We build belt and screw axes for small production machines that start and stop all day. We need an AC servo motor of 400 W with a keyed shaft and a built-in absolute encoder.

1. Rating: 400 W at 3000 rpm, 1.27 N m continuous, 3.8 N m peak, top speed 4500 rpm.
2. Our amplifier runs from 200 to 230 V and gives 9 A peak. The motor needs at most 122 V at its rating. The amplifier has an overload relay and brakes dynamically.
3. Rotor inertia under 0.2 kg cm²; cogging under 2% of rated torque.
4. Position: 8192 counts, absolute within a turn, sent serially. Turns are still counted with the power off, on the amplifier's 3.6 V cell.
5. The axes are horizontal. Nothing has to be held when the power is off.
6. Mounting: 60 mm square seat, 50 mm H7 socket, four M5 screws on a 70 mm circle. Our hubs have a 14 mm bore and a 5 mm keyway and are 26 mm long; an M4 screw in the shaft's end, 30 mm from the mounting face, clamps them.
7. At most 150 mm long behind the mounting face, and under 1.8 kg with plugs. Only the cable exits may stand outside the 60 mm square, on top.
8. Shaft load: 245 N sideways at the shaft's end and 98 N thrust toward the motor. Bearing life 15,000 h at full side load and rated speed.
9. Continuous duty at 40 °C on a 250 mm square aluminium plate, insulation class B.
10. IP44 against splashes and oil mist, except at the shaft opening, which our machine covers.
11. The power lead slopes toward the shaft end, where our duct runs, and can be changed without opening the motor. Leads end in round waterproof plugs, 4-pole for power and 10-pole for the encoder.
12. 20,000 a year, at a factory cost of at most 85 US dollars.

The designer's answer:

The rating is consistent: 1.27 N m × 314 rad/s = 399 W. The difficult combination is that torque with a rotor under 0.2 kg cm², inside a 60 mm square. Nothing needs holding with the power off, so I leave out a brake. I would allow some 30 mm for one, which would break the 150 mm limit.

**A light rotor**

Torque grows with diameter squared times length, and inertia with the fourth power of diameter. A 29 mm rotor would need only 35 mm of core, but its magnets and steel alone come to 0.20 kg cm², and the rest of the turning parts add about 0.045. That fails. I go slim and long: magnets 23.4 mm outside on a 53 mm core. The magnets give 0.084, the 17 mm shaft core 0.04 and the rest about 0.045, so about 0.17 kg cm² in all.

The C45 shaft is itself the rotor core. It carries two whole neodymium rings, each 26.5 mm long. Ten separate segments could be misplaced and would want a sleeve, which would eat into the 0.5 mm running gap. At 4500 rpm the rim moves at 5.5 m/s, so the hoop stress is about 7500 × 5.5² = 0.23 MPa, and a ring holds itself. Steel grows with heat more than the rings do, so each lies on a silicone bed 0.13 mm thick, between two 2 mm lands that centre it. An aluminium ring at each end is drilled for balance.

**Copper in a small slot**

Twelve slots against ten poles repeat their cogging 60 times a turn, every 6°. I skew the magnetisation by 6° to cancel it.

Each tooth has 116 turns of 0.425 mm wire. Two teeth are in series and two such pairs in parallel in each phase. With 0.223 mWb in a tooth, just over 1.2 T in 3.4 × 53 mm, the torque is 1.5 × 5 × (232 × 0.966 × 0.000223) × 3.61 A = 1.35 N m at 2.55 A rms. That leaves about 0.08 N m for losses.

In a closed ring, a winding needle would need a lane of about 2 mm in a slot 6.5 mm wide at mid-depth. That costs nearly a third of the copper. So the stamped yoke is lanced at each slot and hinged on a 0.5 mm web. The bonded stack of 106 laminations opens out flat, is wound in layers and is rolled shut. Each coil side lies in an open trough of polyester film, with a moulded saddle on both ends of the tooth. A film strip parts the phases where two share a slot. Epoxy under vacuum fills the rest.

The copper carries 1.275 A / 0.142 mm² = 9.0 A/mm² and loses 3 × 2.55² × 1.9 Ω = 37 W cold, about 50 W hot. This heat must reach the flange, so the core is shrunk into an aluminium frame, 54.10 mm into 54.01 mm.

**Frame and ends**

A die-cast barrel would need about 1° of draft, which is 1.3 mm a side over 72 mm, and its bore would still be machined full length. At the cost aim I choose a 6063 extrusion. Its screw ways and the corner flutes for the M5 heads come free, and one chucking cuts the bore and both registers. The brackets and cover have bosses, ribs and rooms that an extrusion can't give. At 20,000 a year they are die-cast in A380, and machined only at their mating faces, bores and holes. Four M3 × 80 screws tie rear bracket, frame and front bracket together.

**Shaft load, and a disc that must not wander**

The front bearing must pass over the 14 mm shaft end, so it is a 6002; the rear one is a 6001. Their centres lie 8.5 and 96 mm behind the mounting face. The side load gives 245 × 126 / 87.5 = 353 N at the front and 108 N at the rear. With a rating of 5.6 kN, the front bearing lasts (5600/353)³ = 3990 million turns, about 22,000 h at 3000 rpm. The rear one also takes 98 N of thrust and 50 N of preload, an equivalent load of about 310 N, and lasts longer. The shaft's highest nominal bending stress is about 30 MPa, in the 14.6 mm relief under the front bearing's rear edge. Even a notch factor of 3 makes that only 90 MPa, and C45 endures about 250 MPa in rotating bending. The rear reaction and the thrust together add under 200 N to any tie screw.

One bearing must be fixed along the shaft. If it were the front one, the encoder disc would sit 104 mm away, and 60 °C of warming would shift it against the aluminium frame by 104 × (23 − 12)e-6 × 60 = 0.07 mm, out of an optical gap of 0.6 mm. So I lock the rear bearing with a screwed plate and a circlip. The front one slides, under 50 N from a wave washer.

The glass disc has tracks of 64 and 63 lines. Their phase difference runs through once a turn, which makes the reading absolute, and 8192 counts need 128 steps a line. The disc sits on an aluminium hub with one axial screw and a clocking pin. Two brass posts set the height of the read board. A moulded carrier holds the emitter under the disc, and the board plugs onto the emitter's two pins, so the read board needs no soldering on the motor.

**Leads and splashes**

The power lead has to slope toward the shaft, so an upright gland won't do. A PA6 elbow is moulded round the gland's short thread and points it forward, 35° above level. It snaps into a die-cast base on top of the frame. A stainless belt lies in the base's groove and hooks into two latches under the rear screws.

Under the base, a slot in the frame lets a three-way plug through to a header on the connection board, with at least 0.5 mm to spare each way along the axis. The earth core has its own screw in the frame. With the gland slackened, four M2 screws, the earth screw and the plug therefore free the lead. The encoder lead enters through an M16 gland in the cover, with a loop inside so that the cover lifts off before the plug is pulled.

Both gaskets are cut from nitrile sheet and squeezed by 20% onto metal stops: 1.5 to 1.2 mm under the cover, 2 to 1.6 mm under the outlet. The machine covers the shaft opening, so I leave out a lip seal, with its drag and cost.

**Assembly**

The wound core drops into the hot frame along a dowel. Shaft, magnets, rear bearing and rear bracket form one group. It enters from the rear with the shaft between centres, which keep the magnets off the bore. The front bearing is pressed on in the open, then the front bracket closes the motor. Power lead and outlet come next, then the encoder, with its disc centred under a camera. The motor is driven from its shaft so that the encoder stores its phase, and the cover goes on. Round plugs, key and nameplate come last.

**Against the brief**

1. Rated torque and 400 W: reached by calculation, to be tested. Peak torque is a weak spot. With magnets at the low end of their grade and at 110 °C, I estimate that a 50 mm core would give about 3.66 N m at 9 A, and miss 3.8 N m by some 4%. So the core and its magnets are 53 mm long, which gives 3.66 × 53/50 = 3.88 N m, and about 4.2 N m cold. With only 2% to spare on an estimate, the peak torque is to be tested hot. Top speed: to be tested.
2. Voltage: about 117 V estimated at the rating, to be tested.
3. Inertia: met, about 0.17 kg cm². Cogging: under 1% estimated, to be tested.
4. Counts, their serial output, and turn counting on the cell: to be tested.
5. No holding: met, there is no brake.
6. Mounting: flange and shaft sizes met, with a 60 mm square, a 49.99 mm pilot, four 5.8 mm holes on a 70 mm circle, and a 13.995 mm shaft with a 5 mm key and an M4 end hole. The hub stops on a square shoulder 4.5 mm from the mounting face and stands 0.5 mm past the shaft's end, so the end screw clamps it. But the shoulder is only 0.4 mm high, and the chamfer in the hub's bore must be smaller than that: its size is still to be asked of the buyer.
7. Length: met, 136.5 mm. Mass: about 1.65 kg against 1.8 kg, with plugs and glands estimated, so a complete motor has to be weighed before release. Only the cable exits leave the square.
8. Shaft load: met, 90 MPa at the notch against 250 MPa. Bearing life: met, about 22,000 h against 15,000 h.
9. Heat: I estimate 110 °C in the winding, against 130 °C for class B. Both a heat run and a voltage test are still to be done. The winding has no temperature sensor, so it depends on the amplifier's overload relay.
10. IP44: to be tested. The shaft passes a plain gap of 1.25 mm, so the front bearing relies on its own seals and on the machine's cover.
11. Leads: met, with the outlet described above and round plugs of 4 and 10 poles. Changing the encoder lead does mean taking the cover off.
12. Cost: not costed, so the 85 dollars are not shown; parts and labour must be added up before release. The extruded frame, castings machined only where they must be, sheet gaskets and the missing lip seal serve it.

design.py (build123d, millimetres) builds the pieces and their assembly, and ends with product, the parts list, where each made piece names the folder of its shop programs. Its other words: bodies: what moves as one, the first standing still; joins: how the copies of a body hold; joints: a tree, each at 0 in the pose drawn; cables: drawn only; order: each copy with the way it comes from, and how far; show: about six seconds of the product at work; stands: false if it is held, hung or bolted down; mounted: what a wall, door or bench holds; in_place: wound, tied or threaded where it sits; carries: the load of its use; yearly: how many are made in a year; spec: the ratings, loads, sizes and flows of such a product; drives: what moves each axis; tools: tool points with their payload. Part 1 of 3:

FILE: design.py
"""AC servo motor, 400 W at 3000 rpm, 60 mm flange, keyed shaft, optical absolute encoder, sealed leads, no brake."""

import functools
import math
from collections import namedtuple

from build123d import *


# Pieces on the axis are built with Z toward the rear, Y up and X toward the nameplate.
# A station (_S) is a distance behind the mounting face.

# Body
SIZE = 60
AXIS_Z = SIZE / 2
TOP_HALF, SIDE_HALF = 18.5, 17  # half widths of the flats between the flutes
FLUTE, FLUTE_R, EDGE_R = 20.7, 3, 1  # root of a flute, which clears an M5 head
FRAME_S, REAR_S, LENGTH = 18, 90, 136.5
TIE_AT, TIE_SINK, TIE_SINK_D, TIE_HEAD_H = (15, 25.4), 2.3, 6, 2  # the low heads lie below the gasket
COVER_SCREW_AT = (26.3, 13.5)
TIE_SCREW_L, TIE_THREAD_L, COVER_SCREW_L = 80, 18, 45
TIE_TAP_DEPTH, TIE_DRILL_DEPTH = 9.8, 11.5
STOCK = 0.5  # on cast faces that are machined
LEAD_IN = 0.4
M3_CLEAR = 3.4
PITCH = {2: 0.4, 2.5: 0.45, 3: 0.5, 4: 0.7, 16: 1.5}

# Front bracket: servo flange 60, pilot 50 h7, four M5 on PCD 70
FLANGE_T, FLANGE_R, FLANGE_DRAFT = 7, 3, 1.2
PILOT_D, PILOT_H = 49.99, 3
MOUNT_PCD, MOUNT_D = 70, 5.8
RECESS_D, RECESS_DEPTH, SHAFT_HOLE = 31, 2, 17.5
SPIGOT_D, FRONT_SPIGOT_H, FRONT_SPIGOT_BORE = 53.98, 2.5, 52
FRONT_FLOOR, FRONT_BOSS_D, FRONT_BOSS_S, RIB_T = 2.1, 38, 13.2, 2
CORE_DRAFT, CAST_R = 3, 0.5

# Bearings 6002 and 6001: bore, outside, width, inner ring's shoulder; seats k5 and H7
FRONT_BEARING, REAR_BEARING = (15, 32, 9, 20.4), (12, 28, 8, 17.1)
WAVE_OD, WAVE_ID, WAVE_T, WAVE_H = 31.6, 26.4, 0.4, 1.6  # 2.6 high when free, 50 N as fitted
SHIM_OD, SHIM_ID, SHIM_T = 31.9, 22, 0.3  # DIN 988, picked to set the preload
FRONT_BEARING_S = FRONT_FLOOR + SHIM_T + WAVE_H
SEAT_OVER, BORE_OVER = 0.006, 0.01

# Frame
FRAME_L = REAR_S - FRAME_S
FRAME_BORE, EXTRUDED_BORE, REGISTER_DEPTH = 54.01, 52.5, 2.8
LABEL_L, LABEL_H, LABEL_R, LABEL_T, LABEL_S = 27, 23, 1.5, 0.2, 33.5
LABEL_SEAT_L, LABEL_SEAT_H, LABEL_SEAT_DEPTH, LABEL_SEAT_R = 30, 25, 0.3, 2.5
OUTLET_S, OUTLET_SCREW_AT = 82.5, (4.4, 9)
PLUG_WAY_L, PLUG_WAY_W, PLUG_WAY_R, PLUG_WAY_X = 11.6, 4.6, 1.6, -3.1  # the slot under the outlet that the phase plug goes through, with room for the stack's tolerance
EARTH_AT, TAG_ANGLE, LOCK_WASHER_T = (2.2, -1.5), 110, 0.4  # under the outlet, from its centre
TAG_T, TAG_W, TAG_BEND, TAG_EYE_Z = 0.3, 3, 4.5, 6

# Stator: 12 slots against 10 skewed poles, which cog under 1% of the rated torque. The yoke is hinged at each slot, and is opened out flat for winding.
# 116 turns of 0.425 wire a tooth, laid in layers (75% full over the thickest grade 2 enamel); two pairs of teeth in parallel a phase, star
SLOTS, SHEETS, SHEET_T, STACK_S = 12, 106, 0.5, 22
STACK_L, PAIRS = SHEETS * SHEET_T, SLOTS // 2
STATOR_OD, STATOR_BORE = 54.1, 24.4  # shrunk into the frame: 0.09 tight cold, 0.04 at 100 C
TOOTH_W, TIP_BACK, YOKE_AT, SLOT_MOUTH, TIP_R, ROOT_R = 3.4, 13.1, 24.3, 2.6, 0.25, 0.4
HINGE_WEB, HINGE_W, HINGE_L, SLIT = 0.5, 0.6, 1.2, 0.02
OPEN_SLOT = 3  # the ring opens at a slot in which two phases meet, so that no coil's wire crosses the joint
NOTCH_D, NOTCHES, DOWEL_ANGLE = 2.1, 3, 255  # in the rim, behind a tooth
DOWEL_D, DOWEL_L, DOWEL_WAY = 2, 20, 2.2  # half in a notch and half in the frame: it clocks the stack
HALF_SLOT, HINGE_AT = 180 / SLOTS, STATOR_OD / 2 - HINGE_WEB - HINGE_W / 2
LINER_T, LINER_R, LINER_DRAFT, COIL_SETBACK = 0.25, 0.25, 2, 1.2  # an open trough of film, which each side of a coil is wound into
LINER_RIM = 0.25  # trimmed this far short of the slot's middle, to clear the barrier
BARRIER_T, BARRIER_L, BARRIER_FROM, BARRIER_R, BARRIER_PLAY = 0.25, 65, 12.6, 1, 0.02  # a strip of film in each slot in which two phases meet
CAP_T, CAP_H, CAP_OD, CAP_WALL, CAP_PLAY, CAP_DRAFT = 3, 7, 51.4, 1, 0.1, 0.5
GUARD_W, GUARD_H = 4.3, 4.6
LINER_L = STACK_L + 2 * CAP_T  # 3 mm of creepage from the coil to the iron at both ends
PEG_AT, PEG_T, PEG_W = 25.2, 0.8, 1.6
WIRE_D, TAIL_AT, END_TURNS_H = 0.5, (22.7, 3.2), 3.5  # eight layers at the most
RING_ID, RING_T, RING_HOLE = 26.6, 1.2, 0.8
RING_S = STACK_S + STACK_L + CAP_H

# Phase connector, Micro-Fit 3.0 pattern, on the connection board and facing the outlet
PHASE_PITCH, PHASE_PIN, PHASE_PIN_Y, PHASE_HOLE = 3, 0.64, 15.6, 1.1
HEADER_W, HEADER_H, HEADER_FROM, HEADER_TO = 12.6, 4.4, 16.8, 24.5
PHASE_PLUG_W, PHASE_PLUG_T, PHASE_PLUG_FROM, PHASE_PLUG_TO, PHASE_CATCH_Y, PHASE_CRIMP_Y = 9.6, 3.2, 18, 32, 22.5, 28
PHASE_S = RING_S + RING_T + HEADER_H / 2

# Shaft: 14 h6 with a DIN 6885 key and an M4 end hole
SHAFT_D, SHAFT_OUT, SHAFT_CHAMFER, SHOULDER_S = 13.995, 30, 0.6, -4.5  # a hub stops on the shoulder, 1.5 clear of the pilot
SHOULDER_LEAD = 15  # degrees; it starts the bearing and leaves the shoulder square
KEY_B, KEY_L, KEY_DEPTH, KEY_S, KEY_ANGLE = 5, 20, 3, -17, -16
KEYSEAT_B = 4.97  # P9
END_TAP_DEPTH, END_DRILL_DEPTH = 15, 18
FRONT_CENTRE, REAR_CENTRE = 5, 4  # 60 deg centres
MAGNETS, MAGNET_ID, MAGNET_OD = 2, 17.06, 23.4  # whole rings, with a running gap of 0.5
MAGNET_L = STACK_L / MAGNETS
GLUE_BED_D, GLUE_LAND, GLUE_RAMP = 16.8, 2, 0.5  # under each ring, an elastic bed takes up the steel's growth; a land at each end centres the ring
BALANCE_D, BALANCE_L, BALANCE_LEAD = 23, 4, 1
CORE_D, CORE_S, CORE_END, COLLAR_D, NECK_D = 17, STACK_S - BALANCE_L, STACK_S + STACK_L + BALANCE_L + 0.5, 18.6, 16
RELIEF_W, RELIEF_DEPTH = 1.1, 0.2
CIRCLIP_GROOVE, CIRCLIP_SLOT, CIRCLIP_T = 11.5, 1.1, 1  # DIN 471
STUB_D, STUB_S, STUB_END, STUB_TAP_DEPTH, STUB_DRILL_DEPTH = 7.995, 102.5, 108.5, 7.5, 9.5
HUB_PIN_D, HUB_PIN_L, HUB_PIN_S, HUB_PIN_HOLE, HUB_PIN_DEPTH = 2, 4, 105, 2.05, 2  # in line with the key

# Rear bracket
REAR_T, REAR_INSET, REAR_DRAFT = 4.5, 0.2, 2.5
REAR_SPIGOT_H, REAR_SPIGOT_BORE = 2, 50
DRUM_D, DRUM_BORE, DRUM_FLOOR, PLATE_ROOM_D = 49, 45.6, 9.5, 47.2
REAR_BOSS_D, REAR_BOSS_Z, REAR_HOLE = 34, 2.2, 24
BEARING_NIP = 0.2  # the ring stands proud of its seat, so the plate clamps it even at its least width of 7.88
SEAT_Z, SEAT_RIM, SEAT_D = 12.5, 1.5, 45
BAR_W, BAR_R, PLATE_ANGLES, LOW_BAR_Z = 6, 19.3, (30, 150, 270), 6.5
BAR_TAP_DEPTH, BAR_DRILL_DEPTH = 6.5, 8
REAR_BEARING_S = REAR_S + REAR_BOSS_Z - BEARING_NIP
PLATE_T, PLATE_OD, PLATE_LOBE_R, PLATE_NECK_R = 1.21, 31.6, 3.6, 1.5
STOP_AT, STOP_L, STOP_W = (28.8, 14.2), 1.4, 4  # lugs beside the screws, which the cover is drawn down on

# Encoder
SEAT_S = REAR_S + SEAT_Z
HUB_S, HUB_L, HUB_D, HUB_BORE, HUB_CHAMFER = 103, 11, 12, 8.005, 0.3
HUB_FLANGE_D, HUB_FLANGE_T, HUB_SPIGOT_D, HUB_WEB, HUB_POCKET = 17, 1.5, 10, 2, 6.5
HUB_SLOT, HUB_SLOT_OVER = 2.03, 0.3
DISC_S, DISC_D, DISC_BORE, DISC_T, TRACK_R = 112.2, 30, 10.04, 1, 12.5  # the disc runs 0.6 from the mask; its bore leaves room to centre the tracks
POST_AT, POST_D, POST_H, POST_BORE, POST_CHAMFER = 18.5, 5, 13.5, 2.6, 0.3
POST_PILOT_D, POST_PILOT_H, POST_SEAT_D, POST_SEAT_DEPTH = 3.58, 1.2, 3.6, 1.4
CARRIER_D, CARRIER_H, CARRIER_WALL, CARRIER_FLOOR, CARRIER_HOLE, CARRIER_PLAY = 44.8, POST_H - 0.2, 1.2, 3.5, 14, 0.03
LED_D, LED_H, LED_RIM_D, LED_RIM_T, LED_BOSS_D, LED_BOSS_Z, LED_PITCH = 4.7, 5.3, 5.4, 0.4, 7.2, 7.5, 2.54  # TO-46
LINK_AT, LINK_D, LINK_L, LINK_Z = (2, -17.7), 1, 15, 1.5
JACK_D, JACK_L, JACK_RIM_D, JACK_RIM_T, JACK_HOLE = 1.8, 4, 2.3, 0.5, 1.9  # the sockets that the link pins plug into
EMITTER_W, EMITTER_FROM, EMITTER_TO, EMITTER_T, EMITTER_R = 8.4, -9.8, -19.4, 1, 1.5
LED_HOLE, LINK_HOLE = 0.9, 1.3
BOARD_S, BOARD_D, BOARD_T, BOARD_HOLE = SEAT_S + POST_H, 45, 1.6, 3.65
DETECTOR_L, DETECTOR_W, DETECTOR_T, MASK_T = 7, 5, 1.7, 0.5
SOCKET_Y, SOCKET_PITCH, SOCKET_WAYS, SOCKET_H, MATED_H, CATCH_Z = 12, 1.25, 8, 4.2, 7.3, 3.2  # JST GH

# Cover
GASKET_T, GASKET_FREE, GASKET_INSET, GASKET_BORE = 1.2, 1.5, 0.3, 49.6  # its narrowest web, inside a screw, is 3 mm
COVER_S = REAR_S + REAR_T + GASKET_T
COVER_L = LENGTH - COVER_S
COVER_DRAFT, ROOM_DRAFT, COVER_WALL, COVER_END = 1, 1.4, 1.6, 2.5
BLOCK_S, BLOCK_TOP, BLOCK_HALF = 102.5, 35.4, 18.6
STEP_DEPTH, STEP_AT, STEP_R = 4, (22.3, 9.6), 3.5
COLUMN_AT, COLUMN_R = (22.7, 9), 1.2  # round a screw; its corner pilots on the rear bracket's drum
GLAND_S, GLAND_X, GLAND_BOSS_D, GLAND_BOSS_TOP = 119, 4.5, 25.5, 38.8

# Power outlet, built with X toward the shaft and Z up
PAD_T, PAD_FREE = 1.6, 2
PAD_HOLE_L, PAD_HOLE_W, PAD_HOLE_R, PAD_WEB = 10.4, 9.8, 1, 3  # the gasket's window, round the phase plug and the earth screw
BASE_L, BASE_W, BASE_H, BASE_R = 14.4, 22.4, 10, 1.2
STRIP_T, STRIP_R = 0.46, 0.46  # of belt and latches
BELT_Z, BELT_H, BELT_L, BELT_W, BELT_R, BELT_PLAY = 5, 6, 12.8, 22, 1, 0.1  # its middle, its height, and the floor of its groove
HOOK_H, HOOK_NECK = 4, 1.2  # each end of the belt, which stands in a latch's slot
LATCH_W, LATCH_Y, LATCH_FOOT, LATCH_R, LATCH_EYE, LATCH_SLOT = 4.3, 12.4, 0.2, 0.4, 2.2, (1, 4.4)
RIM_L, RIM_T, RIM_H = 4.4, 2, 1.4  # on each end, between the screw heads
FOOT_L, FOOT_T, M2_CLEAR = 5.4, 2.6, 2.4  # under each end: the base is screwed down on them
OUTLET_SCREW_L, OUTLET_HEAD = 16, (4, 1)
ROOM_L, ROOM_W, ROOM_R = 10.4, 13.2, 2.5  # over the phase plug and the earth screw
SKIRT_L, SKIRT_W, SKIRT_R, SKIRT_H, SKIRT_DRAFT, SKIRT_PLAY = 10.5, 12.1, 3.3, 7, 3.7, 0.05
ARM_W, ARM_SLIT, ARM_T, BARB, BARB_H = 3, 1, 1.1, 0.4, 1.4  # two arms of the skirt snap under the base's ledge
ELBOW_ROWS = [(0.2, 0, 0, 12.6, 14, 2.2), (2, 9.5, 7, 11.8, 13.8, 2), (5, 18.5, 19, 11, 13.4, 1.8)]  # x, z, tilt, length, width, corner
ELBOW_EDGE, ELBOW_DRAFT = 0.8, 1.5
NOZZLE_AT, NOZZLE_ANGLE, NOZZLE_WALL = (7.6, 22.2), 35, 0.85  # the gland's hexagon stands here; the elbow is moulded round its entry thread
WAY_LEAN = 10  # of the way through the elbow
WAY_ROWS = [(-30, -0.3, 6.2, 9.1, 1.8), (-5.5, -0.2, 5.3, 8.4, 1.8), (-2, -0.2, 5, 5.6, 2.2), (3.5, -0.2, 4.8, 5.4, 2.2)]  # z, x, length, width, corner
BASE_Z = SIZE + PAD_T

# Glands: thread, its length in the wall, spanner size, top of the body's hexagon, foot of the cap, foot and top of its hexagon, neck, throat, height
Gland = namedtuple("Gland", "thread length across body_top foot hex_foot hex_top neck throat height")
ENCODER_GLAND = Gland(16, 7, 19, 5.5, 9, 12.5, 20, 16, 11.4, 27.3)
POWER_GLAND = Gland(8, 3.5, 11.5, 4, 5.8, 11.2, 20, 12, 8, 24.2)
BODY_AF, SLEEVE_D, WAIST_D, CAP_RIB_D, BODY_ROLL, CAP_ROLL = 12, 14, 9.6, 1.2, 30, 53  # of the power gland
ENTRY_BORE, GLAND_BORE, GLAND_END, JACKET_END = 4.8, 7.4, 10.4, 10  # the lead's jacket can slide 8 mm down the bore, and its cores go on
ENCODER_BUSH_D, POWER_BUSH_D = 14, 9.6
WASHER_T, WASHER_FREE = 0.8, 1  # the sealing ring under the encoder gland's hexagon
LIP_H, LEAD_D, CORE_WIRE_D, SIGNAL_WIRE_D = 3.5, 7, 1.6, 0.9

# Plugs, size 15 round waterproof; place: tip, heading, rise, roll
PLUG_L, BARREL_D, BARREL_BORE, PLUG_BODY_D, PLUG_BODY_END = 41, 14.6, 13, 19, 34
PLUG_RING_D, PLUG_RING_FROM, PLUG_RING_TO, KNURLS = 21.6, 4.2, 12.6, 60
PLUG_FLATS, PLUG_FLAT_L, PLUG_NUT_AF, PLUG_NUT_D, INSERT_FROM, INSERT_TO = 17.4, 9, 16, 17.6, 6, 15
PLUG_SCREW_AT, PLUG_SCREW_ANGLE, PLUG_SCREW_D = 19, 25, 2.4
POWER_PIN_R, POWER_PIN_TIP, SIGNAL_PIN_TIP, PIN_TAIL, EARTH_LEAD = 3.2, 1.8, 3.5, 3, 1.2  # the earth pin makes first
HOOD_L, HOOD_WALL, EARTH_STRAP = 8, 0.9, (1.2, 0.5)  # a hood round the power pins' tails, and the earth pin's strap to the shell
POWER_PLUG_AT, ENCODER_PLUG_AT = ((49.5, -19.3, 10), 61, 8, -10), ((34.8, -3.2, 9.5), 76, 13, 140)
POWER_LEAD_WAY = [(-38, 8, 115), (-19, 26, 113), (5, 37, 103), (18, 46, 80), (17, 47, 50), (4, 46, 25), (-18, 46, 18), (-75, 36, 27), (-97, 55, 18), (-85, 81, 7), (-50, 81, 5), (-28, 62, 5), (-1, 58, 5), (21, 75, 6), (47, 88, 15), (75, 73, 20), (81, 43, 19)]
ENCODER_LEAD_WAY = [(-115, -3, 104), (-106, 2, 112), (-88, 12, 115), (-64, 20, 112), (-39, 32, 100), (-17, 37, 81), (-16, 37, 58), (-89, 58, 28), (-84, 89, 17), (-22, 82, 6), (9, 77, 15), (31, 66, 14)]

UP = (Align.CENTER, Align.CENTER, Align.MIN)
FLIP = Rot(180, 0, 0)


def tan(degrees):
    return math.tan(math.radians(degrees))


def polar(radius, degrees):
    return radius * math.cos(math.radians(degrees)), radius * math.sin(math.radians(degrees))


def corners(x, y):
    return [(x, y), (-x, y), (-x, -y), (x, -y)]


def rounded(points):
    """A face through corners (x, y) or (x, y, radius)."""
    with BuildSketch() as face:
        area = sum(a[0] * b[1] - a[1] * b[0] for a, b in zip(points, [*points[1:], points[0]]))
        Polygon(*[p[:2] for p in (points if area > 0 else points[::-1])], align=None)
        for x, y, radius in (p for p in points if len(p) == 3):
            fillet(face.vertices().sort_by_distance((x, y, 0))[0], radius)
    return face.sketch


def turned(points):
    """A solid of revolution about Z through corners (r, z) or (r, z, radius)."""
    section = Plane.XZ * rounded(points)
    with BuildPart() as solid:
        revolve(section, axis=Axis.Z)
    return solid.part


def tapped_hole(d, tap_depth, drill_depth):
    """A blind tapped hole below z = 0, with the drill's point."""
    core = (d - PITCH[d]) / 2
    return turned([(0, 0), (d / 2, 0), (d / 2, -tap_depth), (core, -tap_depth), (core, -drill_depth), (0, -drill_depth - core / tan(59))])


def creases(part, inside=True):
    """The sharp inside (or outside) corners of a solid."""
    sides = {}
    for face in part.faces():
        for edge in face.edges():
            sides.setdefault(edge, []).append(face.normal_at(edge @ 0.5))
    sharp = {edge: n[0] - n[1] for edge, n in sides.items() if len(n) == 2 and n[0].dot(n[1]) < 0.97}
    return [edge for edge, across in sharp.items() if part.is_inside(edge @ 0.5 + 0.05 * across) == inside]


def body_corners(top=SIZE / 2, top_half=TOP_HALF):
    """The fluted section that brackets, frame and cover share."""
    half = SIZE / 2
    right = [(TOP_HALF, -half, EDGE_R), (FLUTE, -FLUTE, FLUTE_R), (half, -SIDE_HALF, EDGE_R), (half, SIDE_HALF, EDGE_R), (FLUTE, FLUTE, FLUTE_R), (top_half, top, EDGE_R)]
    return right + [(-x, y, r) for x, y, r in reversed(right)]


def body_section(inset=0.0, radius=EDGE_R, **top):
    with BuildSketch() as section:
        Polygon(*[p[:2] for p in body_corners(**top)], align=None)
        if inset:
            offset(amount=-inset, kind=Kind.INTERSECTION)
        roots = section.vertices().sort_by_distance((0, 0, 0))[:4]
        fillet([v for v in section.vertices() if v not in roots], radius)
        fillet([section.vertices().sort_by_distance(v)[0] for v in roots], FLUTE_R + inset)
    return section.sketch


# ---------------------------------------------------------------- housing


@functools.cache
def front_bracket_casting():
    spigot_end, spigot, pilot, boss = FRAME_S + FRONT_SPIGOT_H + STOCK, SPIGOT_D / 2 + STOCK, PILOT_D / 2 + STOCK, FRONT_BOSS_D / 2
    seat, mouth, floor = FRONT_BEARING[1] / 2 - 0.3, FRONT_SPIGOT_BORE / 2 - 0.3, RECESS_DEPTH - PILOT_H
    lean = tan(CORE_DRAFT)
    neck = body_section()
    with BuildSketch() as flange:
        RectangleRounded(SIZE, SIZE, FLANGE_R)
    with BuildPart() as casting:
        extrude(flange.sketch, amount=FLANGE_T, taper=FLANGE_DRAFT)
        extrude(flange.sketch, amount=-STOCK, taper=5)
        extrude(neck, amount=FRAME_S + STOCK, taper=FLANGE_DRAFT)
        add(turned([(0, -PILOT_H), (pilot - 0.2, -PILOT_H), (pilot, -STOCK, 0.6), (pilot + 0.7, -STOCK), (pilot + 0.7, 0), (0, 0)]))
        add(turned([(0, FRAME_S), (spigot + 0.7, FRAME_S), (spigot + 0.7, FRAME_S + STOCK), (spigot, FRAME_S + STOCK, 0.6), (spigot - 0.15, spigot_end), (0, spigot_end)]))
        # recess round the shaft
        add(turned([(0, -PILOT_H), (RECESS_D / 2, -PILOT_H), (RECESS_D / 2 - 0.6, floor, 1), (SHAFT_HOLE / 2 - 0.4, floor), (SHAFT_HOLE / 2 - 0.7, FRONT_FLOOR), (0, FRONT_FLOOR)]), mode=Mode.SUBTRACT)
        # room for the end winding, bearing boss and cored seat
        room = [(0, FRONT_FLOOR - STOCK), (seat - lean * (FRONT_BOSS_S - FRONT_FLOOR), FRONT_FLOOR - STOCK, 0.8), (seat, FRONT_BOSS_S), (boss, FRONT_BOSS_S, 0.8)]
        room += [(boss + lean * (FRONT_BOSS_S - FRONT_FLOOR), FRONT_FLOOR, 1.5), (mouth - tan(2.3) * (spigot_end - FRONT_FLOOR), FRONT_FLOOR, 1.5), (mouth, spigot_end), (0, spigot_end)]
        add(turned(room), mode=Mode.SUBTRACT)
        with BuildSketch(Plane.XY.offset(FRONT_BOSS_S - 2)):  # ribs
            with PolarLocations((boss + mouth) / 2, 4, 45):
                Rectangle(mouth - boss + 2, RIB_T)
        extrude(amount=FRONT_FLOOR - FRONT_BOSS_S + 1.5, taper=-CORE_DRAFT)
        fillet([edge for edge in creases(casting.part) if math.hypot(edge.center().X, edge.center().Y) < mouth], CAST_R)
        with PolarLocations(MOUNT_PCD / 2, 4, 45):  # cored mounting holes
            add(turned([(0, -STOCK), (MOUNT_D / 2 - 0.3, -STOCK), (MOUNT_D / 2 - 0.8, FLANGE_T), (0, FLANGE_T)]), mode=Mode.SUBTRACT)
    return casting.part


def make_front_bracket():
    far, seat = SIZE, (FRONT_BEARING[1] + BORE_OVER) / 2
    pilot, spigot, end = PILOT_D / 2, SPIGOT_D / 2, FRAME_S + FRONT_SPIGOT_H
    with BuildPart() as bracket:
        add(front_bracket_casting())
        # mounting face and pilot
        add(turned([(far, 0), (pilot, 0), (pilot, LEAD_IN - PILOT_H), (pilot - 2 * LEAD_IN, -PILOT_H - LEAD_IN), (far, -PILOT_H - LEAD_IN)]), mode=Mode.SUBTRACT)
        # frame seat and spigot
        add(turned([(far, FRAME_S), (spigot, FRAME_S), (spigot, end - LEAD_IN), (spigot - LEAD_IN, end), (0, end), (0, end + 1), (far, end + 1)]), mode=Mode.SUBTRACT)
        # room for the end insulators
        add(turned([(0, FRONT_BOSS_S), (FRONT_SPIGOT_BORE / 2, FRONT_BOSS_S), (FRONT_SPIGOT_BORE / 2, end), (0, end)]), mode=Mode.SUBTRACT)
        # bearing seat and shaft hole
        add(turned([(0, -PILOT_H), (SHAFT_HOLE / 2, -PILOT_H), (SHAFT_HOLE / 2, FRONT_FLOOR), (seat, FRONT_FLOOR), (seat, FRONT_BOSS_S - LEAD_IN), (seat + LEAD_IN, FRONT_BOSS_S), (0, FRONT_BOSS_S)]), mode=Mode.SUBTRACT)
        with PolarLocations(MOUNT_PCD / 2, 4, 45):
            Cylinder(MOUNT_D / 2, FLANGE_T, align=UP, mode=Mode.SUBTRACT)
        with Locations(*[(x, y, FRAME_S) for x, y in corners(*TIE_AT)]):
            add(tapped_hole(3, TIE_TAP_DEPTH, TIE_DRILL_DEPTH), mode=Mode.SUBTRACT)
    return bracket.part


def frame_section():
    """As extruded."""
    outline = body_section()
    with BuildSketch() as section:
        add(outline)
        Circle(EXTRUDED_BORE / 2, mode=Mode.SUBTRACT)
        with Locations(*corners(*TIE_AT), *corners(*COVER_SCREW_AT)):  # screw ways
            Circle(M3_CLEAR / 2, mode=Mode.SUBTRACT)
        SlotCenterPoint(polar(STATOR_OD / 2 - DOWEL_D, DOWEL_ANGLE), polar(STATOR_OD / 2, DOWEL_ANGLE), DOWEL_WAY, mode=Mode.SUBTRACT)  # for the stator's dowel
    return section.sketch


def make_frame():
    bore, rib, stop, c = FRAME_BORE / 2, EXTRUDED_BORE / 2, STACK_S - FRAME_S, LEAD_IN
    section = frame_section()
    with BuildPart() as frame:
        extrude(section, amount=FRAME_L)
        # front register, the stator's shoulder, and its bore
        add(turned([(0, 0), (bore + c, 0), (bore, c), (bore, REGISTER_DEPTH), (rib, REGISTER_DEPTH), (rib, stop), (bore, stop), (bore, FRAME_L - c), (bore + c, FRAME_L), (0, FRAME_L)]), mode=Mode.SUBTRACT)
        with BuildSketch(Plane.YZ.offset(SIZE / 2)):  # seat of the nameplate, open toward the flange
            RectangleRounded(LABEL_SEAT_H, 2 * LABEL_SEAT_L, LABEL_SEAT_R)
        extrude(amount=-LABEL_SEAT_DEPTH, mode=Mode.SUBTRACT)
        with BuildSketch(Plane(origin=(0, SIZE / 2, OUTLET_S - FRAME_S), x_dir=(0, 0, -1), z_dir=(0, 1, 0))):
            with Locations((PLUG_WAY_X, 0)):
                RectangleRounded(PLUG_WAY_W, PLUG_WAY_L, PLUG_WAY_R)
            with Locations(EARTH_AT):
                Circle(3 / 2)  # M3
            with Locations(*corners(*OUTLET_SCREW_AT)):
                Circle(2 / 2)  # M2
        extrude(amount=-SIZE / 4, mode=Mode.SUBTRACT)
    return frame.part


@functools.cache
def rear_bracket_casting():
    front, spigot, top, boss_top = -REAR_SPIGOT_H - STOCK, SPIGOT_D / 2 + STOCK, SEAT_Z + SEAT_RIM, REAR_BOSS_Z - STOCK
    seat, boss, drum, lean = REAR_BEARING[1] / 2 - 0.3, REAR_BOSS_D / 2, DRUM_BORE / 2, tan(CORE_DRAFT + 0.7)
    section = body_section(REAR_INSET)
    with BuildPart() as casting:
        extrude(section, amount=REAR_T, taper=REAR_DRAFT)
        extrude(section, amount=-STOCK, taper=5)
        add(turned([(0, front), (spigot - 0.15, front), (spigot, -STOCK, 0.6), (spigot + 0.7, -STOCK), (spigot + 0.7, 0), (0, 0)]))
        # the drum that pilots the cover and carries the encoder seat
        add(turned([(0, REAR_T), (DRUM_D / 2, REAR_T), (DRUM_D / 2 - 0.35, top, 0.8), (SEAT_D / 2 - 0.3, top), (SEAT_D / 2 - STOCK, SEAT_Z + STOCK, 0.6), (0, SEAT_Z + STOCK)]))
        room = [(0, front), (REAR_SPIGOT_BORE / 2 + 0.3, front), (REAR_SPIGOT_BORE / 2, 0, 0.8), (drum + 0.5, 0, 0.8), (drum + 0.5 - lean * DRUM_FLOOR, DRUM_FLOOR, 1.2), (boss + lean * (DRUM_FLOOR - boss_top), DRUM_FLOOR, 1.2), (boss, boss_top)]
        room += [(seat, boss_top), (seat - lean * (DRUM_FLOOR - boss_top), DRUM_FLOOR, 0.6), (REAR_HOLE / 2 - 0.3, DRUM_FLOOR), (REAR_HOLE / 2 - 0.7, SEAT_Z + STOCK), (0, SEAT_Z + STOCK)]
        add(turned(room), mode=Mode.SUBTRACT)
        for z, angles in ((boss_top, PLATE_ANGLES), (LOW_BAR_Z, (0, 180))):  # bars for the screws
            with BuildSketch(Plane.XY.offset(z)):
                with Locations(*[Location(polar((boss + drum) / 2, a), a) for a in angles]):
                    Rectangle(drum - boss + 1.2, BAR_W)
            extrude(amount=DRUM_FLOOR - z + 0.5, taper=-CORE_DRAFT)
        fillet([edge for edge in creases(casting.part) if edge.center().Z > REAR_BOSS_Z], CAST_R)
        with Locations(*[(x, y, REAR_T) for x, y in corners(*STOP_AT)]):
            Box(STOP_L, STOP_W, GASKET_T, align=UP)
    return casting.part


def make_rear_bracket():
    far, spigot, c = SIZE, SPIGOT_D / 2, LEAD_IN
    seat, shoulder, top = (REAR_BEARING[1] + BORE_OVER) / 2, REAR_BOSS_Z - BEARING_NIP + REAR_BEARING[2], SEAT_Z + SEAT_RIM
    with BuildPart() as bracket:
        add(rear_bracket_casting())
        # frame seat and spigot
        add(turned([(far, 0), (spigot, 0), (spigot, c - REAR_SPIGOT_H), (spigot - c, -REAR_SPIGOT_H), (0, -REAR_SPIGOT_H), (0, -REAR_SPIGOT_H - 1), (far, -REAR_SPIGOT_H - 1)]), mode=Mode.SUBTRACT)
        # face of the bearing plate, bearing seat and encoder seat
        inside = [(0, -1), (PLATE_ROOM_D / 2, -1), (PLATE_ROOM_D / 2, REAR_BOSS_Z), (seat + c, REAR_BOSS_Z), (seat, REAR_BOSS_Z + c), (seat, shoulder), (REAR_HOLE / 2, shoulder)]
        add(turned(inside + [(REAR_HOLE / 2, SEAT_Z), (SEAT_D / 2, SEAT_Z), (SEAT_D / 2, top - c), (SEAT_D / 2 + c, top), (0, top)]), mode=Mode.SUBTRACT)
        with Locations(*corners(*TIE_AT)):
            Cylinder(M3_CLEAR / 2, REAR_T, align=UP, mode=Mode.SUBTRACT)
            with Locations((0, 0, REAR_T - TIE_SINK)):
                Cylinder(TIE_SINK_D / 2, SEAT_Z, align=UP, mode=Mode.SUBTRACT)
        with Locations(*corners(*COVER_SCREW_AT)):
            Cylinder(3 / 2, REAR_T, align=UP, mode=Mode.SUBTRACT)  # M3
        with Locations((POST_AT, 0, 0), (-POST_AT, 0, 0)):
            Cylinder(2.5 / 2, SEAT_Z, align=UP, mode=Mode.SUBTRACT)  # M2.5
            with Locations((0, 0, SEAT_Z - POST_SEAT_DEPTH)):  # seats of the encoder's posts
                Cylinder(POST_SEAT_D / 2, POST_SEAT_DEPTH, align=UP, mode=Mode.SUBTRACT)
        with Locations(*[(*polar(BAR_R, a), REAR_BOSS_Z) for a in PLATE_ANGLES]):
            add(tapped_hole(3, BAR_TAP_DEPTH, BAR_DRILL_DEPTH), rotation=(180, 0, 0), mode=Mode.SUBTRACT)
    return bracket.part


def make_bearing_plate():
    with BuildPart() as plate:
        with BuildSketch() as flat:
            Circle(PLATE_OD / 2)
            with Locations(*[Location(polar(BAR_R / 2, a), a) for a in PLATE_ANGLES]):
                SlotCenterToCenter(BAR_R, 2 * PLATE_LOBE_R)
            fillet([v for v in flat.vertices() if abs(math.hypot(v.X, v.Y) - PLATE_OD / 2) < 0.01 and any(math.dist((v.X, v.Y), polar(PLATE_OD / 2, a)) < 2 * PLATE_LOBE_R for a in PLATE_ANGLES)], PLATE_NECK_R)
            Circle(REAR_HOLE / 2, mode=Mode.SUBTRACT)
            with Locations(*[polar(BAR_R, a) for a in PLATE_ANGLES]):
                Circle(M3_CLEAR / 2, mode=Mode.SUBTRACT)
        extrude(amount=PLATE_T)
    return plate.part


def cover_steps(grow):
    """The four rear corners in which the screw heads lie, grown by a wall."""
    with BuildSketch(Plane.XY.offset(COVER_L - STEP_DEPTH - grow)) as steps:
        with Locations(*corners(STEP_AT[0] + 10, STEP_AT[1] + 10)):
            RectangleRounded(20 + 2 * grow, 20 + 2 * grow, STEP_R + grow)
    return Plane.XY.offset(COVER_L - STEP_DEPTH - grow) * steps.sketch_local


@functools.cache
def cover_room():
    depth, pads = COVER_L - COVER_END, cover_steps(COVER_END)
    mouth, bottom = body_section(COVER_WALL, 2), Pos(0, 0, depth) * body_section(COVER_WALL + depth * tan(ROOM_DRAFT), 2)
    with BuildPart() as room:
        loft([mouth, bottom], ruled=True)
        fillet(room.faces().sort_by(Axis.Z)[-1].edges(), 0.8)
        with BuildSketch():
            with Locations(*corners(COLUMN_AT[0] + 10, COLUMN_AT[1] + 10)):
                RectangleRounded(20, 20, COLUMN_R)
        extrude(amount=COVER_L, taper=-ROOM_DRAFT, mode=Mode.SUBTRACT)
        extrude(pads, amount=STEP_DEPTH + COVER_END, taper=-CORE_DRAFT, mode=Mode.SUBTRACT)
        fillet([edge for edge in creases(room.part, inside=False) if edge.center().Z > CAST_R], CAST_R)
    return room.part


def gland_plane():
    return Plane(origin=(GLAND_X, GLAND_BOSS_TOP, GLAND_S - COVER_S), x_dir=(1, 0, 0), z_dir=(0, 1, 0))


@functools.cache
def cover_skin():
    section, steps, block = body_section(top=BLOCK_TOP, top_half=BLOCK_HALF), cover_steps(0), BLOCK_S - COVER_S
    shelf = Plane.YZ * rounded([(SIZE / 2, 0), (SIZE / 2 - block * tan(COVER_DRAFT), block - 0.3, 0.8), (BLOCK_TOP + 1, block + 0.1), (BLOCK_TOP + 1, 0)])
    with BuildPart() as skin:
        extrude(section, amount=COVER_L, taper=COVER_DRAFT)
        extrude(shelf, amount=SIZE, both=True, mode=Mode.SUBTRACT)  # the raised block starts behind the rim
        extrude(steps, amount=STEP_DEPTH, taper=-CORE_DRAFT, mode=Mode.SUBTRACT)
        with Locations(gland_plane()):
            add(turned([(0, 0), (GLAND_BOSS_D / 2 - 0.25, 0, 0.8), (GLAND_BOSS_D / 2, -5), (0, -5)]))
        fillet(creases(skin.part), CAST_R)
    return skin.part


def cover_gland_core():
    return gland_plane() * turned([(0, 0), (7, 0), (6.3, -13), (0, -13)])


@functools.cache
def cover_casting():
    with BuildPart() as casting:
        add(cover_skin())
        add(cover_room(), mode=Mode.SUBTRACT)
        add(cover_gland_core(), mode=Mode.SUBTRACT)
    return casting.part


def make_cover():
    with BuildPart() as cover:
        add(cover_casting())
        with Locations(*corners(*COVER_SCREW_AT)):
            Cylinder(M3_CLEAR / 2, COVER_L, align=UP, mode=Mode.SUBTRACT)
        with BuildSketch(gland_plane()):
            Circle(ENCODER_GLAND.thread / 2)  # M16 x 1.5
        extrude(amount=-14, mode=Mode.SUBTRACT)
    return cover.part


def make_cover_gasket():
    """Drawn at its free thickness. Screws and stop lugs stand outside the seal"""
    section, notch = body_section(GASKET_INSET), 10
    with BuildPart() as gasket:
        with BuildSketch():
            add(section)
            Circle(GASKET_BORE / 2, mode=Mode.SUBTRACT)
            with Locations(*corners(*[v + (notch - M3_CLEAR) / 2 for v in COVER_SCREW_AT])):
                RectangleRounded(notch, notch, M3_CLEAR / 2, mode=Mode.SUBTRACT)
        extrude(amount=GASKET_FREE)
        fillet(ShapeList(creases(gasket.part, inside=False)).filter_by(Axis.Z), 0.5)
    return gasket.part


def make_nameplate():
    with BuildPart() as plate:
        with BuildSketch():
            RectangleRounded(LABEL_L, LABEL_H, LABEL_R)
        extrude(amount=LABEL_T)
    return plate.part


# ---------------------------------------------------------------- stator


def of_tooth(u, v):
    """A point of the slot about +X, given along (u) and across (v) the tooth below it."""
    c, s = polar(1, HALF_SLOT)
    return u * c + v * s, v * c - u * s


def flank_end(inset):
    """Where a tooth's flank meets the flat bottom of the slot about +X."""
    return on_flank(inset, YOKE_AT - inset)


def tip_end(inset, y):
    """Where the back of a tooth's tip reaches y, in the slot about +X."""
    c, s = polar(1, HALF_SLOT)
    return (TIP_BACK + inset + y * s) / c, y


def slot_corners():
    """One slot about +X, open to the bore."""
    lower = [(STATOR_BORE / 2 - 0.8, -SLOT_MOUTH / 2), tip_end(0, -SLOT_MOUTH / 2), (*of_tooth(TIP_BACK, TOOTH_W / 2), TIP_R), (*flank_end(0), ROOT_R)]
    return lower + [(p[0], -p[1], *p[2:]) for p in reversed(lower)]


def make_lamination():
    slot = rounded(slot_corners())
    with BuildPart() as sheet:
        with BuildSketch():
            Circle(STATOR_OD / 2)
            Circle(STATOR_BORE / 2, mode=Mode.SUBTRACT)
            with PolarLocations(0, SLOTS):
                add(slot, mode=Mode.SUBTRACT)
            with PolarLocations(HINGE_AT, SLOTS):  # the web behind each eye is a hinge
                SlotOverall(HINGE_L, HINGE_W, rotation=90, mode=Mode.SUBTRACT)
            with PolarLocations(HINGE_AT, SLOTS):  # the yoke is lanced from each slot to its eye
                Rectangle(HINGE_AT - YOKE_AT + 1, SLIT, align=(Align.MAX, Align.CENTER), mode=Mode.SUBTRACT)
            with PolarLocations(STATOR_OD / 2, 1, OPEN_SLOT * 360 / SLOTS):  # the ring opens here, where a notch takes the web away
                Rectangle(2 * (HINGE_WEB + HINGE_W), HINGE_L + HINGE_W, mode=Mode.SUBTRACT)
            with PolarLocations(STATOR_OD / 2, NOTCHES, DOWEL_ANGLE):
                Circle(NOTCH_D / 2, mode=Mode.SUBTRACT)
        extrude(amount=SHEET_T)
    return sheet.part


def on_flank(inset, x):
    """The point of a tooth's flank at x, in the slot about +X."""
    c, s = polar(1, HALF_SLOT)
    return x, (TOOTH_W / 2 + inset - x * s) / c


def liner_corners(inset, rim=-LINER_RIM):
    """A face of the liner in the lower half of the slot about +X: the lip on the tooth's tip, the flank, the lip on the slot's bottom."""
    lean, (tip, mouth), root = tan(LINER_DRAFT), tip_end(0, -SLOT_MOUTH / 2), flank_end(0)[1]
    tip, bottom = tip + inset, YOKE_AT - inset
    return [(tip - lean * (rim - mouth), rim), on_flank(inset, tip + lean * LINER_T), on_flank(inset, bottom + lean * root), (bottom + lean * rim, rim)]


@functools.cache
def make_slot_liner():
    """With its middle at z = 0."""
    outer, inner = liner_corners(0), liner_corners(LINER_T)
    section = rounded([outer[0], *[(*p, LINER_R + LINER_T) for p in outer[1:-1]], outer[-1], inner[-1], *[(*p, LINER_R) for p in inner[-2:0:-1]], inner[0]])
    with BuildPart() as liner:
        extrude(section, amount=LINER_L / 2, both=True)
    return liner.part


def make_phase_barrier():
    with BuildPart() as barrier:
        with BuildSketch():
            RectangleRounded(YOKE_AT - BARRIER_FROM, BARRIER_L, BARRIER_R)
        extrude(amount=BARRIER_T)
    return barrier.part


def to_tooth(x, y):
    """A point of the slot about +X, along and across the tooth below it."""
    c, s = polar(1, HALF_SLOT)
    return x * c - y * s, x * s + y * c


def make_end_insulator():
    """On the end of the tooth along +X; the two liners beside it locate it."""
    root, wing, back = to_tooth(*flank_end(0)), to_tooth(YOKE_AT, -CAP_PLAY), to_tooth(CAP_OD, -CAP_PLAY)
    outline = rounded([root, wing, back, *[(u, -v) for u, v in (back, wing, root)]])
    with BuildPart() as cap:
        with BuildSketch():  # the saddle that the coil is wound over
            with Locations((TIP_BACK - 0.5, 0)):
                Rectangle(PEG_AT - TIP_BACK + 0.5, TOOTH_W, align=(Align.MIN, Align.CENTER))
        extrude(amount=CAP_T)
        fillet(cap.faces().sort_by(Axis.Z)[-1].edges().filter_by(Axis.X), 0.4)
        with BuildSketch():  # cored from below
            with Locations(((TIP_BACK + YOKE_AT) / 2, 0)):
                RectangleRounded(YOKE_AT - TIP_BACK - 0.4, TOOTH_W - 2 * CAP_WALL, 0.4)
        extrude(amount=CAP_T - CAP_WALL, taper=1, mode=Mode.SUBTRACT)
        with BuildSketch():  # the wall that keeps the coil off the frame
            Circle(CAP_OD / 2)
            add(outline, mode=Mode.INTERSECT)
        extrude(amount=CAP_H, taper=CAP_DRAFT)
        with BuildSketch():  # the guard that keeps it out of the bore
            with Locations((TIP_BACK, 0)):
                Rectangle(TIP_BACK - STATOR_BORE / 2, GUARD_W, align=(Align.MAX, Align.CENTER))
        extrude(amount=GUARD_H, taper=CAP_DRAFT)
        with Locations((PEG_AT, 0, CAP_H)):  # the peg that holds the connection board
            Box(PEG_T, PEG_W, RING_T, align=UP)
    return cap.part


def tooth_coil():
    """On the tooth along +X, with its middle at z = 0."""
    half, long, liner = TOOTH_W / 2 + LINER_T, LINER_L / 2, make_slot_liner()
    _, heel, root, (x, y) = liner_corners(LINER_T, -BARRIER_T / 2)
    side, start = y - BARRIER_PLAY, to_tooth(*heel)[0]
    edge = [tip_end(start - TIP_BACK, side), (x - COIL_SETBACK, side), (x - tan(LINER_DRAFT) * COIL_SETBACK, side - COIL_SETBACK), root]  # the outer layers end short of the liner's rim
    tip, *_, root = edge = [to_tooth(*p) for p in edge]
    plan = rounded([*edge, *[(u, -v) for u, v in reversed(edge)]])
    with BuildPart() as coil:
        for u in (tip[0], root[0]):
            depth = tip[1] + (u - tip[0]) * tan(HALF_SLOT) - half
            with BuildSketch(Plane.YZ.offset(u)):
                RectangleRounded(2 * (half + depth), 2 * (long + depth), depth + 0.2)
        loft(ruled=True)
        extrude(plan, amount=long + END_TURNS_H, both=True, mode=Mode.INTERSECT)
        Box(2 * STATOR_OD, 2 * half, 2 * long, mode=Mode.SUBTRACT)
        add([Rot(0, 0, HALF_SLOT) * liner, FLIP * Rot(0, 0, HALF_SLOT) * liner], mode=Mode.SUBTRACT)
    return coil.part


def tail_places(pair):
    (c, s), (x, y) = polar(1, pair * 360 / PAIRS), of_tooth(*TAIL_AT)
    return [(x * c - w * s, x * s + w * c) for w in (y, -y)]


def make_coil():
    """The two teeth beside the slot about +X, wound opposite ways with one wire; both tails point toward the connection board."""
    long, tooth, (x, y) = LINER_L / 2, tooth_coil(), tail_places(0)[1]
    with BuildPart() as coil:
        add([Rot(0, 0, side * HALF_SLOT) * tooth for side in (1, -1)])
        with Locations((x - 2 * WIRE_D, 0, long + 2 * WIRE_D)):  # crossover
            Cylinder(WIRE_D / 2, y, rotation=(90, 0, 0))
        with Locations(*[(*p, long + WIRE_D) for p in tail_places(0)]):
            Cylinder(WIRE_D / 2, CAP_H - CAP_T + RING_T, align=UP)
    return coil.part


def phase_places():
    return [(k * PHASE_PITCH, PHASE_PIN_Y) for k in (1, 0, -1)]


def make_connection_board():
    with BuildPart() as board:
        with BuildSketch():
            Circle(CAP_OD / 2)
            Circle(RING_ID / 2, mode=Mode.SUBTRACT)
            with PolarLocations(PEG_AT - PEG_T / 2 - 0.1, SLOTS, HALF_SLOT):  # notches for the insulators' pegs
                RectangleRounded(4, PEG_W + 0.8, 0.5, align=(Align.MIN, Align.CENTER), mode=Mode.SUBTRACT)
            with Locations(*[p for k in range(PAIRS) for p in tail_places(k)]):
                Circle(RING_HOLE / 2, mode=Mode.SUBTRACT)
            with Locations(*phase_places()):
                Circle(PHASE_HOLE / 2, mode=Mode.SUBTRACT)
        extrude(amount=RING_T)
    return board.part


def phase_plug_body(play):
    """Its two chamfers are the key."""
    x, low, high, key = (PHASE_PLUG_W + play) / 2, (HEADER_H - PHASE_PLUG_T - play) / 2, (HEADER_H + PHASE_PLUG_T + play) / 2, 0.8
    section = Plane.XZ.offset(-PHASE_PLUG_FROM) * rounded([(x - key, low), (x, low + key), (x, high), (-x, high), (-x, low + key), (key - x, low)])
    with BuildPart() as body:
        extrude(section, amount=PHASE_PLUG_TO - PHASE_PLUG_FROM, dir=(0, 1, 0))
    return body.part


def make_phase_header():
    """It stands on z = 0, with the motor's axis at the origin."""
    with BuildPart() as header:
        with Locations((0, (HEADER_FROM + HEADER_TO) / 2)):
            Box(HEADER_W, HEADER_TO - HEADER_FROM, HEADER_H, align=UP)
        add(phase_plug_body(0.1), mode=Mode.SUBTRACT)
        with Locations((0, PHASE_CATCH_Y + 0.05, HEADER_H)):  # window for the plug's barb
            Box(3.4, 1.8, 2, align=(Align.CENTER, Align.MAX, Align.CENTER), mode=Mode.SUBTRACT)
        with Locations(*[(x, y - PHASE_PIN / 2, (HEADER_H + PHASE_PIN) / 2) for x, y in phase_places()]):  # pins, bent down through the board
            Box(PHASE_PIN, HEADER_FROM - PHASE_PIN_Y + PHASE_PIN, PHASE_PIN, align=(Align.CENTER, Align.MIN, Align.MAX))
            Box(PHASE_PIN, PHASE_PIN, HEADER_H / 2 + RING_T + PHASE_PIN, align=(Align.CENTER, Align.MIN, Align.MAX))
    return header.part


def make_phase_plug():
    top = (HEADER_H + PHASE_PLUG_T) / 2
    barb = Plane.YZ * rounded([(PHASE_CATCH_Y - 1.5, top), (PHASE_CATCH_Y, top), (PHASE_CATCH_Y, top + 0.4), (PHASE_CATCH_Y - 0.3, top + 0.4)])
    with BuildPart() as plug:
        add(phase_plug_body(0))
        extrude(barb, amount=1.5, both=True)
        with Locations((0, PHASE_PLUG_TO, HEADER_H / 2)):
            with GridLocations(PHASE_PITCH, 0, 3, 1):
                Box(2.2, 2 * (PHASE_PLUG_TO - PHASE_CRIMP_Y), 2.2, mode=Mode.SUBTRACT)
    return plug.part


# ---------------------------------------------------------------- rotor


def shaft_journals():
    """Ground rounds: diameter, from, to (stations)."""
    return [(SHAFT_D, -SHAFT_OUT, SHOULDER_S), (FRONT_BEARING[0] + SEAT_OVER, SHOULDER_S, FRONT_BEARING_S + FRONT_BEARING[2]), (REAR_BEARING[0] + SEAT_OVER, REAR_BEARING_S, STUB_S), (STUB_D, STUB_S, STUB_END)]

def glue_beds():
    """Corners of the shallow beds under the magnets: diameter, station"""
    start, end = GLUE_LAND, MAGNET_L - GLUE_LAND
    bed = [(CORE_D, start), (GLUE_BED_D, start + GLUE_RAMP), (GLUE_BED_D, end - GLUE_RAMP), (CORE_D, end)]
    return [(d, STACK_S + k * MAGNET_L + s) for k in range(MAGNETS) for d, s in bed]


def make_shaft():
    (out, start, _), (front, _, front_end), (rear, _, _), (stub, _, _) = [(d / 2, a, b) for d, a, b in shaft_journals()]
    c, core, collar, neck = LEAD_IN, CORE_D / 2, COLLAR_D / 2, NECK_D / 2
    profile = [(0, start), (out - SHAFT_CHAMFER, start), (out, start + SHAFT_CHAMFER), (out, SHOULDER_S), (front - c * tan(SHOULDER_LEAD), SHOULDER_S), (front, SHOULDER_S + c)]
    profile += [(front, front_end), (collar, front_end), (collar, CORE_S), (core, CORE_S), *[(d / 2, s) for d, s in glue_beds()], (core, CORE_END), (neck, CORE_END + 1)]
    profile += [(neck, REAR_BEARING_S), (rear, REAR_BEARING_S), (rear, STUB_S - c), (rear - c, STUB_S), (stub, STUB_S), (stub, STUB_END - c), (stub - c, STUB_END), (0, STUB_END)]
    with BuildPart() as shaft:
        add(turned(profile))
        for d, s, width in shaft_grooves():
            add(turned([(d / 2, s), (collar + 1, s), (collar + 1, s + width), (d / 2, s + width)]), mode=Mode.SUBTRACT)
        with Locations((0, 0, start)):
            add(tapped_hole(4, END_TAP_DEPTH, END_DRILL_DEPTH), rotation=(180, 0, 0), mode=Mode.SUBTRACT)
            Cone(FRONT_CENTRE / 2, 0, FRONT_CENTRE / 2 / tan(30), align=UP, mode=Mode.SUBTRACT)
        with Locations((0, 0, STUB_END)):
            add(tapped_hole(3, STUB_TAP_DEPTH, STUB_DRILL_DEPTH), mode=Mode.SUBTRACT)
            Cone(REAR_CENTRE / 2, 0, REAR_CENTRE / 2 / tan(30), rotation=(180, 0, 0), align=UP, mode=Mode.SUBTRACT)
        with BuildSketch(Plane.YZ.offset(round(out) - KEY_DEPTH)):
            with Locations((0, KEY_S)):
                SlotOverall(KEY_L, KEYSEAT_B, rotation=90)
        extrude(amount=KEY_B, mode=Mode.SUBTRACT)
        with BuildSketch(Plane.YZ.offset(round(stub) - HUB_PIN_DEPTH)):  # for the pin that clocks the encoder's hub
            with Locations((0, HUB_PIN_S)):
                Circle(HUB_PIN_HOLE / 2)
        extrude(amount=HUB_PIN_L, mode=Mode.SUBTRACT)
    return shaft.part


def shaft_grooves():
    """Diameter, station, width: the grinding reliefs, then the circlip's groove."""
    out, front, rear, stub = shaft_journals()
    reliefs = [(out[0], out[2] - RELIEF_W), (front[0], front[2] - RELIEF_W), (rear[0], rear[1]), (stub[0], stub[1])]
    return [(round(d) - 2 * RELIEF_DEPTH, s, RELIEF_W) for d, s in reliefs] + [(CIRCLIP_GROOVE, REAR_BEARING_S + REAR_BEARING[2], CIRCLIP_SLOT)]


def make_key():
    with BuildPart() as key:
        with BuildSketch():
            SlotOverall(KEY_L, KEY_B)
        extrude(amount=KEY_B)
        chamfer(key.faces().sort_by(Axis.Z)[0].edges() + key.faces().sort_by(Axis.Z)[-1].edges(), 0.3)
    return key.part


def make_magnet():
    with BuildPart() as magnet:
        with BuildSketch():
            Circle(MAGNET_OD / 2)
            Circle(MAGNET_ID / 2, mode=Mode.SUBTRACT)
        extrude(amount=MAGNET_L)
        chamfer(magnet.edges().filter_by(GeomType.CIRCLE), 0.2)
    return magnet.part


def make_balance_ring():
    """It is drilled as the balancer asks, and its chamfer leads the rotor into the bore"""
    inner, outer = MAGNET_ID / 2, BALANCE_D / 2
    return turned([(inner, 0), (outer, 0), (outer, BALANCE_L - BALANCE_LEAD), (outer - BALANCE_LEAD, BALANCE_L), (inner + LEAD_IN, BALANCE_L), (inner, BALANCE_L - LEAD_IN)])


def ball_track(size):
    """Radius of the balls' pitch circle, and of a ball."""
    return (size[0] + size[1]) / 4, 0.14 * (size[1] - size[0])


def make_inner_ring(size):
    (bore, _, width, shoulder), (pitch, ball), c = size, ball_track(size), 0.3
    with BuildPart() as ring:
        add(turned([(bore / 2 + c, 0), (shoulder / 2, 0), (shoulder / 2, width), (bore / 2 + c, width), (bore / 2, width - c), (bore / 2, c)]))
        with Locations((0, 0, width / 2)):
            Torus(pitch, ball + 0.03, mode=Mode.SUBTRACT)
    return ring.part


def make_outer_ring(size):
    (_, outside, width, shoulder), (pitch, ball), c = size, ball_track(size), 0.3
    r, lip, land, seal = outside / 2, shoulder / 2 + 0.3, 2 * pitch - shoulder / 2, 1.2
    front = [(land, seal), (lip, seal), (lip, c), (land, c), (land, 0), (r - c, 0), (r, c)]
    with BuildPart() as ring:
        add(turned(front + [(x, width - z) for x, z in reversed(front)]))
        with Locations((0, 0, width / 2)):
            Torus(pitch, ball)
    return ring.part


def make_wave_washer():
    def wave(radius):
        rise = (WAVE_H - WAVE_T) / 2
        return Edge.make_spline([(*polar(radius, a), rise + polar(rise, 3 * a)[0]) for a in range(0, 360, 10)], periodic=True)

    with BuildPart() as washer:
        extrude(Face.make_surface_from_curves(wave(WAVE_ID / 2), wave(WAVE_OD / 2)), amount=WAVE_T, dir=(0, 0, 1))
    return washer.part


def make_shim():
    with BuildPart() as shim:
        with BuildSketch():
            Circle(SHIM_OD / 2)
            Circle(SHIM_ID / 2, mode=Mode.SUBTRACT)
        extrude(amount=SHIM_T)
    return shim.part


def make_circlip():  # DIN 471 12 x 1
    inner, lug, back, gap, eye = CIRCLIP_GROOVE / 2, 3.3, 1.8, 3.3, 1.7
    with BuildPart() as ring:
        with BuildSketch():
            with Locations((0, 0.2 * back)):
                Circle(inner + 0.8 * back)
            with Locations((0, -0.6 * inner)):
                Rectangle(3 * gap, inner + lug, align=(Align.CENTER, Align.MAX))
            Circle(inner + lug, mode=Mode.INTERSECT)
            Circle(inner, mode=Mode.SUBTRACT)
            Rectangle(gap, inner + 2 * lug, align=(Align.CENTER, Align.MAX), mode=Mode.SUBTRACT)
            with Locations((-gap, -inner - 0.8), (gap, -inner - 0.8)):
                Circle(eye / 2, mode=Mode.SUBTRACT)
        extrude(amount=CIRCLIP_T)
    return ring.part


# ---------------------------------------------------------------- encoder


def make_disc_hub():
    c, web, disc = HUB_CHAMFER, STUB_END - HUB_S, DISC_S - HUB_S
    outside = [(HUB_D / 2 - c, 0), (HUB_D / 2, c), (HUB_D / 2, disc - HUB_FLANGE_T), (HUB_FLANGE_D / 2, disc - HUB_FLANGE_T), (HUB_FLANGE_D / 2, disc), (HUB_SPIGOT_D / 2, disc), (HUB_SPIGOT_D / 2, HUB_L - c), (HUB_SPIGOT_D / 2 - c, HUB_L)]
    inside = [(HUB_POCKET / 2, HUB_L), (HUB_POCKET / 2, web + HUB_WEB), (M3_CLEAR / 2, web + HUB_WEB), (M3_CLEAR / 2, web), (HUB_BORE / 2, web), (HUB_BORE / 2, c), (HUB_BORE / 2 + c, 0)]
    with BuildPart() as hub:
        add(turned(outside + inside))
        with BuildSketch(Plane.YZ):  # the slot that takes the shaft's pin
            SlotCenterToCenter(2 * (HUB_PIN_S - HUB_S + HUB_SLOT_OVER), HUB_SLOT, rotation=90)
        extrude(amount=HUB_D, mode=Mode.SUBTRACT)
    return hub.part


def make_code_disc():
    with BuildPart() as disc:
        with BuildSketch():
            Circle(DISC_D / 2)
            Circle(DISC_BORE / 2, mode=Mode.SUBTRACT)
        extrude(amount=DISC_T)
    return disc.part


def link_places():
    return [(-LINK_AT[0], LINK_AT[1]), LINK_AT]


def make_encoder_post():
    """A hollow dowel: it locates the read head on the rear bracket, and takes the screw's clamp off the plastic."""
    r, pilot, bore, c = POST_D / 2, POST_PILOT_D / 2, POST_BORE / 2, POST_CHAMFER
    foot = [(bore, -POST_PILOT_H), (pilot - c, -POST_PILOT_H), (pilot, c - POST_PILOT_H), (pilot, 0), (r, 0)]
    return turned(foot + [(x, POST_H - z) for x, z in reversed(foot)])


def make_encoder_carrier():
    r, w, floor, top, lean = CARRIER_D / 2, CARRIER_WALL, CARRIER_FLOOR, CARRIER_FLOOR + CARRIER_WALL, tan(0.6)
    post, can, rim = POST_D / 2 + CARRIER_PLAY, LED_D / 2 + CARRIER_PLAY, LED_RIM_D / 2 + 0.1
    with BuildPart() as carrier:
        # dust ring and floor
        add(turned([(r - w + 0.1, 0), (r, 0), (r - lean * CARRIER_H, CARRIER_H), (r - w + lean * (CARRIER_H - top), CARRIER_H), (r - w, top, 0.3), (CARRIER_HOLE / 2, top), (CARRIER_HOLE / 2, floor), (r - w, floor, 0.3)]))
        with Locations((POST_AT, 0), (-POST_AT, 0)):  # collars round the posts
            add(turned([(0, floor - 2), (post + w - 0.1, floor - 2), (post + w, floor), (0, floor)]))
            add(turned([(0, 0), (post, 0), (post, CARRIER_H), (0, CARRIER_H)]), mode=Mode.SUBTRACT)
        with Locations((0, -TRACK_R)):  # seat of the emitter
            add(turned([(0, top), (LED_BOSS_D / 2, top), (LED_BOSS_D / 2 - 0.1, LED_BOSS_Z), (0, LED_BOSS_Z)]))
            add(turned([(0, floor), (rim, floor), (rim, floor + LED_RIM_T), (can + 0.05, floor + LED_RIM_T), (can, LED_BOSS_Z), (0, LED_BOSS_Z)]), mode=Mode.SUBTRACT)
        with Locations(*link_places()):
            Cylinder(LINK_HOLE / 2, CARRIER_H, align=UP, mode=Mode.SUBTRACT)
    return carrier.part


def make_emitter():
    with BuildPart() as led:
        add(turned([(0, 0), (LED_RIM_D / 2, 0), (LED_RIM_D / 2, LED_RIM_T), (LED_D / 2, LED_RIM_T), (LED_D / 2, LED_H, 1.2), (0, LED_H)]))
        with GridLocations(LED_PITCH, 0, 2, 1):
            Box(0.5, 0.5, 2 * EMITTER_T, align=(Align.CENTER, Align.CENTER, Align.MAX))
    return led.part


def make_emitter_board():
    with BuildPart() as board:
        with BuildSketch():
            with Locations((0, (EMITTER_FROM + EMITTER_TO) / 2)):
                RectangleRounded(EMITTER_W, EMITTER_FROM - EMITTER_TO, EMITTER_R)
            with Locations((-LED_PITCH / 2, -TRACK_R), (LED_PITCH / 2, -TRACK_R)):
                Circle(LED_HOLE / 2, mode=Mode.SUBTRACT)
            with Locations(*link_places()):
                Circle(LINK_HOLE / 2, mode=Mode.SUBTRACT)
        extrude(amount=EMITTER_T)
    return board.part
